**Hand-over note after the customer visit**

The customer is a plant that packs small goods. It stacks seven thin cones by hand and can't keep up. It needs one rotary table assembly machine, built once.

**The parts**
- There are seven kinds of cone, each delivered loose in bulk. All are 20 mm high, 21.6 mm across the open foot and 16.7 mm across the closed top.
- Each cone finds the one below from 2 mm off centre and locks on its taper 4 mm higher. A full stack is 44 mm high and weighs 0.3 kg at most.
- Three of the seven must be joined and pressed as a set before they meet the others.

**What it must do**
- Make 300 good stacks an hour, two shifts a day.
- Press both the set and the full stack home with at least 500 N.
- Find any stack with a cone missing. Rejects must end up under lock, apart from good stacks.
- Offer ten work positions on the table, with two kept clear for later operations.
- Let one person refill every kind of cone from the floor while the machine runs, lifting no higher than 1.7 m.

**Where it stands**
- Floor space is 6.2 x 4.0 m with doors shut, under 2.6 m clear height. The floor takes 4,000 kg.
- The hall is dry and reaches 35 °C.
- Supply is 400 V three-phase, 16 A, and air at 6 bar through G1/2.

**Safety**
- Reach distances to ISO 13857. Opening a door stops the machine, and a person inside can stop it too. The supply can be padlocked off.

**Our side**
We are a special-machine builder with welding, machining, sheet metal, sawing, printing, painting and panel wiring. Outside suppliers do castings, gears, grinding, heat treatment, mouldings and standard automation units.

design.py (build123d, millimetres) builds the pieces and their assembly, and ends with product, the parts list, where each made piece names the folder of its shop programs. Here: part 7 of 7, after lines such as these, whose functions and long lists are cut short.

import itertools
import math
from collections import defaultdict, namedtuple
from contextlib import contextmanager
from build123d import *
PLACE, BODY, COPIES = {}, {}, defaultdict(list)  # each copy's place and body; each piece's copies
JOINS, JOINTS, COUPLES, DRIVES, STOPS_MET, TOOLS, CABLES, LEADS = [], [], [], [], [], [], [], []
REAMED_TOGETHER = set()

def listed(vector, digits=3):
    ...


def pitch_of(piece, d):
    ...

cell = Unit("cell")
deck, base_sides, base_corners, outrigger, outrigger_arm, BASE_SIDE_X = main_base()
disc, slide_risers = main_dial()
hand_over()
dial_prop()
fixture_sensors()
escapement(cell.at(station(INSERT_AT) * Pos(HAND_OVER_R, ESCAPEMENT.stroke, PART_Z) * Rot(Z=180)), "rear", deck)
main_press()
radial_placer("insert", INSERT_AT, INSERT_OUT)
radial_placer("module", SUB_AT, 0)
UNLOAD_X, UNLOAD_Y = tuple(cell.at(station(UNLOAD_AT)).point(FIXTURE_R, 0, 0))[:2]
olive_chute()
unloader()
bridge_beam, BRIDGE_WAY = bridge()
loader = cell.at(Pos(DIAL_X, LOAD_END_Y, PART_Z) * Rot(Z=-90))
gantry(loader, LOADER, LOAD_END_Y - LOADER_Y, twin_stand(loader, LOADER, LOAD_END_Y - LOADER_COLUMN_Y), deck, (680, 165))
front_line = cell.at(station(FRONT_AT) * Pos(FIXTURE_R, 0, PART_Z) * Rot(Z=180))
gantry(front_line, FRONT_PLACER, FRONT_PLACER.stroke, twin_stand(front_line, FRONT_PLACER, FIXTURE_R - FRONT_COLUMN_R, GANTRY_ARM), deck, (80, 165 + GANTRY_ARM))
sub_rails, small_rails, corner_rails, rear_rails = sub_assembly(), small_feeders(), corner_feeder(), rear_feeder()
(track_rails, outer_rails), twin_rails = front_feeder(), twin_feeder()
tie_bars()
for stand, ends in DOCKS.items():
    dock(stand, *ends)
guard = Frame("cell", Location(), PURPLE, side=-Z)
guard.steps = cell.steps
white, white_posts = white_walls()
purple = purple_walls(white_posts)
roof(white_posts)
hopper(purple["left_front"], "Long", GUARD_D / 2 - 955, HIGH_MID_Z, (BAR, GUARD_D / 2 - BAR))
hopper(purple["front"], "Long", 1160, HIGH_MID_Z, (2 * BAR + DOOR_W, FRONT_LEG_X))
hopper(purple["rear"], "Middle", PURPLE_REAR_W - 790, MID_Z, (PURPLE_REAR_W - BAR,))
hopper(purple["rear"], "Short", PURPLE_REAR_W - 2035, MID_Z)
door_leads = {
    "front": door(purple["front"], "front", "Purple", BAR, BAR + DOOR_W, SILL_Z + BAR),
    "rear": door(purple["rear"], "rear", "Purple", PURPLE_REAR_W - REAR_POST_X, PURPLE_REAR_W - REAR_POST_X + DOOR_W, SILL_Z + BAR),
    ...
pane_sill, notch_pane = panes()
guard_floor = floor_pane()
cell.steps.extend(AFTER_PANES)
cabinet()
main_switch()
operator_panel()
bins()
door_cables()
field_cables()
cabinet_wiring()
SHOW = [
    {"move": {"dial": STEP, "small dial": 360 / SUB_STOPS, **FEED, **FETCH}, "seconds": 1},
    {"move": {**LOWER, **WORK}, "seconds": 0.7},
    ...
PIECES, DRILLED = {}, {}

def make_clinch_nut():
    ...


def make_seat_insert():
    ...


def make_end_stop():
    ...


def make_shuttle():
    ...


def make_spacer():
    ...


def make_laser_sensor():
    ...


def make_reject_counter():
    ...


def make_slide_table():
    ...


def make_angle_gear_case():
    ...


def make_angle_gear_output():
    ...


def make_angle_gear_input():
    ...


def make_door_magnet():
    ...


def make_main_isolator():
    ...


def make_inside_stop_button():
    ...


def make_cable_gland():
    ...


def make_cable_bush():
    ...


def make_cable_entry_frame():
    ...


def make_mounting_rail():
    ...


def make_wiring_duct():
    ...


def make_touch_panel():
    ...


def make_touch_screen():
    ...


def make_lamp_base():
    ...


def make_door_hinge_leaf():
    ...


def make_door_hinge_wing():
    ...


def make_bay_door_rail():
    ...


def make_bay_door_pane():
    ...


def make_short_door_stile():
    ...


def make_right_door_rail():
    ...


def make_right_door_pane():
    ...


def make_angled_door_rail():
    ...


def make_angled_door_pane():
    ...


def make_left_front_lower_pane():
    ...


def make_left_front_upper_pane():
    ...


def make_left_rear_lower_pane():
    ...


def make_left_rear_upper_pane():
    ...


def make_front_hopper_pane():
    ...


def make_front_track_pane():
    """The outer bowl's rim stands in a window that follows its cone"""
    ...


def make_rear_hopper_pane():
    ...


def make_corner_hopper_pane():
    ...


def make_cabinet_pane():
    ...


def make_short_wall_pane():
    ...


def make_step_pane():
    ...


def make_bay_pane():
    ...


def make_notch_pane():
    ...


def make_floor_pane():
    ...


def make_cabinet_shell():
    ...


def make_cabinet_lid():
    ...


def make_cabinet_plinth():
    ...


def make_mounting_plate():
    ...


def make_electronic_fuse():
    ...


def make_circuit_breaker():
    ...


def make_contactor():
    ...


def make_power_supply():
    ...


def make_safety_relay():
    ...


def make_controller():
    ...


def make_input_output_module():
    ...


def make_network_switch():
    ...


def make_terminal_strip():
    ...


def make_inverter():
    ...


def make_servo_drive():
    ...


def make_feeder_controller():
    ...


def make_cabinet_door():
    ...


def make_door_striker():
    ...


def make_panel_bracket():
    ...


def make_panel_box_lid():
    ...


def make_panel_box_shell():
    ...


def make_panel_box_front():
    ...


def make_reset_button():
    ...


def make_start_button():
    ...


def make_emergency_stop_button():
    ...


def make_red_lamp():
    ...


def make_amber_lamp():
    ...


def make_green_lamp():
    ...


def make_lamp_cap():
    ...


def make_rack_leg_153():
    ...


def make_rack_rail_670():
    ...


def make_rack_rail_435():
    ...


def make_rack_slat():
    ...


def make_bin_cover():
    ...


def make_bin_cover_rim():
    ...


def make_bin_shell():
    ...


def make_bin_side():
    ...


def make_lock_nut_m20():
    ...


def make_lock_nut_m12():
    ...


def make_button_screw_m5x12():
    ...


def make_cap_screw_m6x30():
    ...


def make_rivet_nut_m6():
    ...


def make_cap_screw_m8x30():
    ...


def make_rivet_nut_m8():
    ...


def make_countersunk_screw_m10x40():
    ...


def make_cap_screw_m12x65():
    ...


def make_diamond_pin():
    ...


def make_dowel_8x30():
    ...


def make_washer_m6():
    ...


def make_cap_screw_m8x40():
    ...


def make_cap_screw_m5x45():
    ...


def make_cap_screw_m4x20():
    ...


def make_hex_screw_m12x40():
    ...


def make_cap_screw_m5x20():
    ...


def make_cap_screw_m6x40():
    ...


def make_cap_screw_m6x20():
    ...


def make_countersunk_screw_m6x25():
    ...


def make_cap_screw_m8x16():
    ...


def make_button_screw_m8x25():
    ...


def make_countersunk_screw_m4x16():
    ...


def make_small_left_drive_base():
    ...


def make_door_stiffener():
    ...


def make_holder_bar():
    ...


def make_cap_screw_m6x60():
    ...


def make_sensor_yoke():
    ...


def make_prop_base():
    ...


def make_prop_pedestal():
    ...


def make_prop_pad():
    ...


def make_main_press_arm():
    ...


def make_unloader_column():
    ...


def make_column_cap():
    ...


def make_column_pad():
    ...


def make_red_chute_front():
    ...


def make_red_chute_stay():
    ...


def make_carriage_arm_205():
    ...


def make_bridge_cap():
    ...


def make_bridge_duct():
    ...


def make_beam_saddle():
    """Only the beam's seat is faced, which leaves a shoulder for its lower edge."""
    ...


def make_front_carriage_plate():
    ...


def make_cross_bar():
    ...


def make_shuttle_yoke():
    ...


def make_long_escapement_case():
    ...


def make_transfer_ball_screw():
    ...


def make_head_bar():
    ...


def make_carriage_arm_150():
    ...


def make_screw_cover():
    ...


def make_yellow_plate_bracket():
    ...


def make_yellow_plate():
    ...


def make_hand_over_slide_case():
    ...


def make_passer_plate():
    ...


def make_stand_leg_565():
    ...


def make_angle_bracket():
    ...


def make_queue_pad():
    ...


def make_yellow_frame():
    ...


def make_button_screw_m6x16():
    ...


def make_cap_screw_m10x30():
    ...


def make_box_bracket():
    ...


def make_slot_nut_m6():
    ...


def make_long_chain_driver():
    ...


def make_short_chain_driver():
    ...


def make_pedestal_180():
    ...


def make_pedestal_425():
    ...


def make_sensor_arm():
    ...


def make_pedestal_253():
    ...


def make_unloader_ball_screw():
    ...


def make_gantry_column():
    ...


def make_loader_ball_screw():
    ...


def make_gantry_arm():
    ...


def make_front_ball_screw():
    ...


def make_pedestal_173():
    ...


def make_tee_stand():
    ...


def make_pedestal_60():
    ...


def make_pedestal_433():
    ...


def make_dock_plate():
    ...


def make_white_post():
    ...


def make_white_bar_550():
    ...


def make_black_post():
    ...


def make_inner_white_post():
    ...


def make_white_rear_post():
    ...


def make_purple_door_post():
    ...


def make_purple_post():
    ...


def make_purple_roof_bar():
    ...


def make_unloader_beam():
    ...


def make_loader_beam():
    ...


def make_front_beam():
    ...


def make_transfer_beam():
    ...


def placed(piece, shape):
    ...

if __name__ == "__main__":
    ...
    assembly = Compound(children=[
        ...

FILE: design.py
        *placed("Door magnet", make_door_magnet()),  # Door magnet
        *placed("Door hinge leaf", make_door_hinge_leaf()),  # Door hinge leaf
        *placed("Door hinge wing", make_door_hinge_wing()),  # Door hinge wing
        *placed("Cable bush", make_cable_bush()),  # Cable bush
        *placed("Inside stop button", make_inside_stop_button()),  # Inside stop button
        *placed("Bay door rail", make_bay_door_rail()),  # Bay door rail
        *placed("Bay door pane", make_bay_door_pane()),  # Bay door pane
        *placed("Short door stile", make_short_door_stile()),  # Short door stile
        *placed("Right door rail", make_right_door_rail()),  # Right door rail
        *placed("Right door pane", make_right_door_pane()),  # Right door pane
        *placed("Angled door rail", make_angled_door_rail()),  # Angled door rail
        *placed("Angled door pane", make_angled_door_pane()),  # Angled door pane
        *placed("Left front lower pane", make_left_front_lower_pane()),  # Left front lower pane
        *placed("Left front upper pane", make_left_front_upper_pane()),  # Left front upper pane
        *placed("Left rear lower pane", make_left_rear_lower_pane()),  # Left rear lower pane
        *placed("Left rear upper pane", make_left_rear_upper_pane()),  # Left rear upper pane
        *placed("Front hopper pane", make_front_hopper_pane()),  # Front hopper pane
        *placed("Front track pane", make_front_track_pane()),  # Front track pane
        *placed("Rear hopper pane", make_rear_hopper_pane()),  # Rear hopper pane
        *placed("Corner hopper pane", make_corner_hopper_pane()),  # Corner hopper pane
        *placed("Cabinet pane", make_cabinet_pane()),  # Cabinet pane
        *placed("Short wall pane", make_short_wall_pane()),  # Short wall pane
        *placed("Step pane", make_step_pane()),  # Step pane
        *placed("Bay pane", make_bay_pane()),  # Bay pane
        *placed("Notch pane", make_notch_pane()),  # Notch pane
        *placed("Floor pane", make_floor_pane()),  # Floor pane
        *placed("Cabinet shell", make_cabinet_shell()),  # Cabinet shell
        *placed("Cabinet lid", make_cabinet_lid()),  # Cabinet lid
        *placed("Cabinet plinth", make_cabinet_plinth()),  # Cabinet plinth
        *placed("Cable entry frame", make_cable_entry_frame()),  # Cable entry frame
        *placed("Spacer", make_spacer()),  # Spacer
        *placed("Mounting plate", make_mounting_plate()),  # Mounting plate
        *placed("Mounting rail", make_mounting_rail()),  # Mounting rail
        *placed("Main isolator", make_main_isolator()),  # Main isolator
        *placed("Circuit breaker", make_circuit_breaker()),  # Circuit breaker
        *placed("Contactor", make_contactor()),  # Contactor
        *placed("Power supply", make_power_supply()),  # Power supply
        *placed("Electronic fuse", make_electronic_fuse()),  # Electronic fuse
        *placed("Safety relay", make_safety_relay()),  # Safety relay
        *placed("Controller", make_controller()),  # Controller
        *placed("Input output module", make_input_output_module()),  # Input output module
        *placed("Network switch", make_network_switch()),  # Network switch
        *placed("Terminal strip", make_terminal_strip()),  # Terminal strip
        *placed("Wiring duct", make_wiring_duct()),  # Wiring duct
        *placed("Inverter", make_inverter()),  # Inverter
        *placed("Servo drive", make_servo_drive()),  # Servo drive
        *placed("Feeder controller", make_feeder_controller()),  # Feeder controller
        *placed("Cabinet door", make_cabinet_door()),  # Cabinet door
        *placed("Door stiffener", make_door_stiffener()),  # Door stiffener
        *placed("Door striker", make_door_striker()),  # Door striker
        *placed("Cable gland", make_cable_gland()),  # Cable gland
        *placed("Panel bracket", make_panel_bracket()),  # Panel bracket
        *placed("Panel box lid", make_panel_box_lid()),  # Panel box lid
        *placed("Panel box shell", make_panel_box_shell()),  # Panel box shell
        *placed("Panel box front", make_panel_box_front()),  # Panel box front
        *placed("Touch panel", make_touch_panel()),  # Touch panel
        *placed("Touch screen", make_touch_screen()),  # Touch screen
        *placed("Reset button", make_reset_button()),  # Reset button
        *placed("Start button", make_start_button()),  # Start button
        *placed("Emergency stop button", make_emergency_stop_button()),  # Emergency stop button
        *placed("Lamp base", make_lamp_base()),  # Lamp base
        *placed("Red lamp", make_red_lamp()),  # Red lamp
        *placed("Amber lamp", make_amber_lamp()),  # Amber lamp
        *placed("Green lamp", make_green_lamp()),  # Green lamp
        *placed("Lamp cap", make_lamp_cap()),  # Lamp cap
        *placed("Rack leg 153", make_rack_leg_153()),  # Rack leg 153
        *placed("Rack rail 670", make_rack_rail_670()),  # Rack rail 670
        *placed("Rack rail 435", make_rack_rail_435()),  # Rack rail 435
        *placed("Rack slat", make_rack_slat()),  # Rack slat
        *placed("Bin cover", make_bin_cover()),  # Bin cover
        *placed("Bin cover rim", make_bin_cover_rim()),  # Bin cover rim
        *placed("Bin shell", make_bin_shell()),  # Bin shell
        *placed("Bin side", make_bin_side()),  # Bin side
        *placed("Lock nut M20", make_lock_nut_m20()),  # Lock nut M20
        *placed("Lock nut M12", make_lock_nut_m12()),  # Lock nut M12
        *placed("Button screw M5x12", make_button_screw_m5x12()),  # Button screw M5x12
        *placed("Clinch nut", make_clinch_nut()),  # Clinch nut
        *placed("Cap screw M6x30", make_cap_screw_m6x30()),  # Cap screw M6x30
        *placed("Rivet nut M6", make_rivet_nut_m6()),  # Rivet nut M6
        *placed("Cap screw M8x30", make_cap_screw_m8x30()),  # Cap screw M8x30
        *placed("Rivet nut M8", make_rivet_nut_m8()),  # Rivet nut M8
        *placed("Countersunk screw M10x40", make_countersunk_screw_m10x40()),  # Countersunk screw M10x40
        *placed("Cap screw M12x65", make_cap_screw_m12x65()),  # Cap screw M12x65
        *placed("Dowel 8x30", make_dowel_8x30()),  # Dowel 8x30
        *placed("Washer M6", make_washer_m6()),  # Washer M6
        *placed("Cap screw M8x40", make_cap_screw_m8x40()),  # Cap screw M8x40
        *placed("Cap screw M5x45", make_cap_screw_m5x45()),  # Cap screw M5x45
        *placed("Cap screw M4x20", make_cap_screw_m4x20()),  # Cap screw M4x20
        *placed("Hex screw M12x40", make_hex_screw_m12x40()),  # Hex screw M12x40
        *placed("Cap screw M5x20", make_cap_screw_m5x20()),  # Cap screw M5x20
        *placed("Cap screw M6x40", make_cap_screw_m6x40()),  # Cap screw M6x40
        *placed("Cap screw M6x20", make_cap_screw_m6x20()),  # Cap screw M6x20
        *placed("Countersunk screw M6x25", make_countersunk_screw_m6x25()),  # Countersunk screw M6x25
        *placed("Cap screw M8x16", make_cap_screw_m8x16()),  # Cap screw M8x16
        *placed("Button screw M8x25", make_button_screw_m8x25()),  # Button screw M8x25
        *placed("Countersunk screw M4x16", make_countersunk_screw_m4x16()),  # Countersunk screw M4x16
        *placed("Small left drive base", make_small_left_drive_base()),  # Small left drive base
        *placed("Holder bar", make_holder_bar()),  # Holder bar
        *placed("Cap screw M6x60", make_cap_screw_m6x60()),  # Cap screw M6x60
        *placed("Seat insert", make_seat_insert()),  # Seat insert
        *placed("End stop", make_end_stop()),  # End stop
        *placed("Sensor yoke", make_sensor_yoke()),  # Sensor yoke
        *placed("Laser sensor", make_laser_sensor()),  # Laser sensor
        *placed("Prop base", make_prop_base()),  # Prop base
        *placed("Prop pedestal", make_prop_pedestal()),  # Prop pedestal
        *placed("Prop pad", make_prop_pad()),  # Prop pad
        *placed("Main press arm", make_main_press_arm()),  # Main press arm
        *placed("Unloader column", make_unloader_column()),  # Unloader column
        *placed("Column cap", make_column_cap()),  # Column cap
        *placed("Column pad", make_column_pad()),  # Column pad
        *placed("Red chute front", make_red_chute_front()),  # Red chute front
        *placed("Red chute stay", make_red_chute_stay()),  # Red chute stay
        *placed("Reject counter", make_reject_counter()),  # Reject counter
        *placed("Carriage arm 205", make_carriage_arm_205()),  # Carriage arm 205
        *placed("Bridge cap", make_bridge_cap()),  # Bridge cap
        *placed("Bridge duct", make_bridge_duct()),  # Bridge duct
        *placed("Beam saddle", make_beam_saddle()),  # Beam saddle
        *placed("Front carriage plate", make_front_carriage_plate()),  # Front carriage plate
        *placed("Cross bar", make_cross_bar()),  # Cross bar
        *placed("Shuttle yoke", make_shuttle_yoke()),  # Shuttle yoke
        *placed("Shuttle", make_shuttle()),  # Shuttle
        *placed("Long escapement case", make_long_escapement_case()),  # Long escapement case
        *placed("Transfer ball screw", make_transfer_ball_screw()),  # Transfer ball screw
        *placed("Angle gear case", make_angle_gear_case()),  # Angle gear case
        *placed("Angle gear output", make_angle_gear_output()),  # Angle gear output
        *placed("Angle gear input", make_angle_gear_input()),  # Angle gear input
        *placed("Head bar", make_head_bar()),  # Head bar
        *placed("Carriage arm 150", make_carriage_arm_150()),  # Carriage arm 150
        *placed("Screw cover", make_screw_cover()),  # Screw cover
        *placed("Yellow plate bracket", make_yellow_plate_bracket()),  # Yellow plate bracket
        *placed("Yellow plate", make_yellow_plate()),  # Yellow plate
        *placed("Hand-over slide case", make_hand_over_slide_case()),  # Hand-over slide case
        *placed("Passer plate", make_passer_plate()),  # Passer plate
        *placed("Stand leg 565", make_stand_leg_565()),  # Stand leg 565
        *placed("Angle bracket", make_angle_bracket()),  # Angle bracket
        *placed("Queue pad", make_queue_pad()),  # Queue pad
        *placed("Yellow frame", make_yellow_frame()),  # Yellow frame
        *placed("Button screw M6x16", make_button_screw_m6x16()),  # Button screw M6x16
        *placed("Cap screw M10x30", make_cap_screw_m10x30()),  # Cap screw M10x30
        *placed("Box bracket", make_box_bracket()),  # Box bracket
        *placed("Slot nut M6", make_slot_nut_m6()),  # Slot nut M6
        *placed("Long chain driver", make_long_chain_driver()),  # Long chain driver
        *placed("Short chain driver", make_short_chain_driver()),  # Short chain driver
        *placed("Pedestal 180", make_pedestal_180()),  # Pedestal 180
        *placed("Pedestal 425", make_pedestal_425()),  # Pedestal 425
        *placed("Sensor arm", make_sensor_arm()),  # Sensor arm
        *placed("Pedestal 253", make_pedestal_253()),  # Pedestal 253
        *placed("Slide table", make_slide_table()),  # Slide table
        *placed("Unloader ball screw", make_unloader_ball_screw()),  # Unloader ball screw
        *placed("Gantry column", make_gantry_column()),  # Gantry column
        *placed("Loader ball screw", make_loader_ball_screw()),  # Loader ball screw
        *placed("Gantry arm", make_gantry_arm()),  # Gantry arm
        *placed("Front ball screw", make_front_ball_screw()),  # Front ball screw
        *placed("Pedestal 173", make_pedestal_173()),  # Pedestal 173
        *placed("Tee stand", make_tee_stand()),  # Tee stand
        *placed("Pedestal 60", make_pedestal_60()),  # Pedestal 60
        *placed("Pedestal 433", make_pedestal_433()),  # Pedestal 433
        *placed("Dock plate", make_dock_plate()),  # Dock plate
        *placed("White post", make_white_post()),  # White post
        *placed("White bar 550", make_white_bar_550()),  # White bar 550
        *placed("Black post", make_black_post()),  # Black post
        *placed("Inner white post", make_inner_white_post()),  # Inner white post
        *placed("White rear post", make_white_rear_post()),  # White rear post
        *placed("Purple door post", make_purple_door_post()),  # Purple door post
        *placed("Purple post", make_purple_post()),  # Purple post
        *placed("Purple roof bar", make_purple_roof_bar()),  # Purple roof bar
        *placed("Unloader beam", make_unloader_beam()),  # Unloader beam
        *placed("Loader beam", make_loader_beam()),  # Loader beam
        *placed("Front beam", make_front_beam()),  # Front beam
        *placed("Transfer beam", make_transfer_beam()),  # Transfer beam
        *placed("Diamond pin", make_diamond_pin()),  # Diamond pin
    ])

    # The tapped holes of bought units
    for piece, entry in PIECES.items():
        if "bought" in entry:
            tapped = [{"male": False, "d": h.d, "pitch": pitch_of(piece, h.d), "from": listed(h.at + h.way * h.start), "to": listed(h.at + h.way * h.end)} for h in DRILLED.get(piece, ()) if h.kind == "tap"]
            if tapped:
                entry["threads"] = entry.get("threads", []) + tapped

    product = {
        "name": "Rotary table assembly machine",
        "yearly": 1,
        "pieces": PIECES,
        "bodies": {body: [copy for copy in BODY if BODY[copy] == body] for body in dict.fromkeys(BODY.values())},
        # Screws on feeders, grippers and punches are set with thread locker, which isn't listed
        "joins": JOINS,
        "joints": JOINTS,
        "stops": STOPS_MET,
        "couples": COUPLES,
        "drives": DRIVES,
        "tools": TOOLS,
        "tolerances": {"together": sorted(map(list, REAMED_TOGETHER))},
        # Supply rails
        #   400 V 16 A, three phases, neutral and earth: the main isolator with its inlet outside the cabinet, an 8 mm cable to the
        #     terminal strip, then contactors 1 and 2 in series.
        #   400 V 10 A: breaker 1, to the inverter. 230 V 10 A a phase: breaker 2 to the servo drives, 3 to the feeder controllers.
        #   24 V 20 A: breaker 4, ahead of the contactors, and the power supply. The electronic fuse splits it into eight branches of 2 A:
        #     safety relay; controller and switch; touch panel; each valve terminal; sensor boxes; sensors; lamps and dump valve.
        #   Air at 6 bar: the G1/2 port of the service unit, and one hose from it to each valve terminal.
        # Loads and inputs; every field cable ends on the terminal strip, and each power cable has an earth core
        #   Indexer motor, 2 A and 4 A peak, and its brake: the inverter and its brake output, one 8 mm cable.
        #   Four gantry servos, 8.5 A peak, and their encoders: a servo drive each, one 8 mm hybrid cable each.
        #   Seven bowl drives, 1.6 A at most (8 mm), and eight linear vibrators (5 mm): 15 of the feeder controllers' 16 channels.
        #   Cylinders and grippers: a 5/2 valve each, on a valve terminal or in their carriage's sensor box, which also read
        #     the end switches. A 7 mm hose is a twin air line with the switch leads tied to it
        #   Part sensors: a 4 mm lead to their escapement, and on with its hose. Dwell sensor, track-full sensors, laser sensors,
        #     reject counter, pressure switch, sensor boxes and stack light: the input output modules, a 5 mm cable each.
        #   Touch panel with the start button, and both valve terminals: the network switch and 24 V, a 5 mm hybrid cable each.
        #   Network: controller, inverter, four servo drives, four feeder controllers, touch panel, two valve terminals: 13 of 16 ports.
        # Earth: from the terminal strip to studs on the cabinet and the base, and on from stud to stud to the door and each stand.
        # Heat: about 250 W leave through 3.8 m2 of cabinet wall, 12 K over the room, so there is no fan.
        # Cables and hoses are lines, without their cores, plugs and fittings
        # Stop circuit: the panel's stop button, one inside each door and the five pairs of door switches, two channels, on
        #   5 mm cables to the safety relay; the reset button has its own cable to the relay. The instant contacts make inverter and
        #   servo drives brake, a carriage within 8 mm, and open the dump valve; check valves hold every lift and gripper.
        #   The delayed contacts then drop both contactors, and the indexer's brake closes (IEC 60204-1, stop category 1).
        "cables": CABLES,
        "order": cell.steps,
        "show": SHOW,
        "spec": {"grams": 3600000, "volts": 400, "watts": 5000},
    }
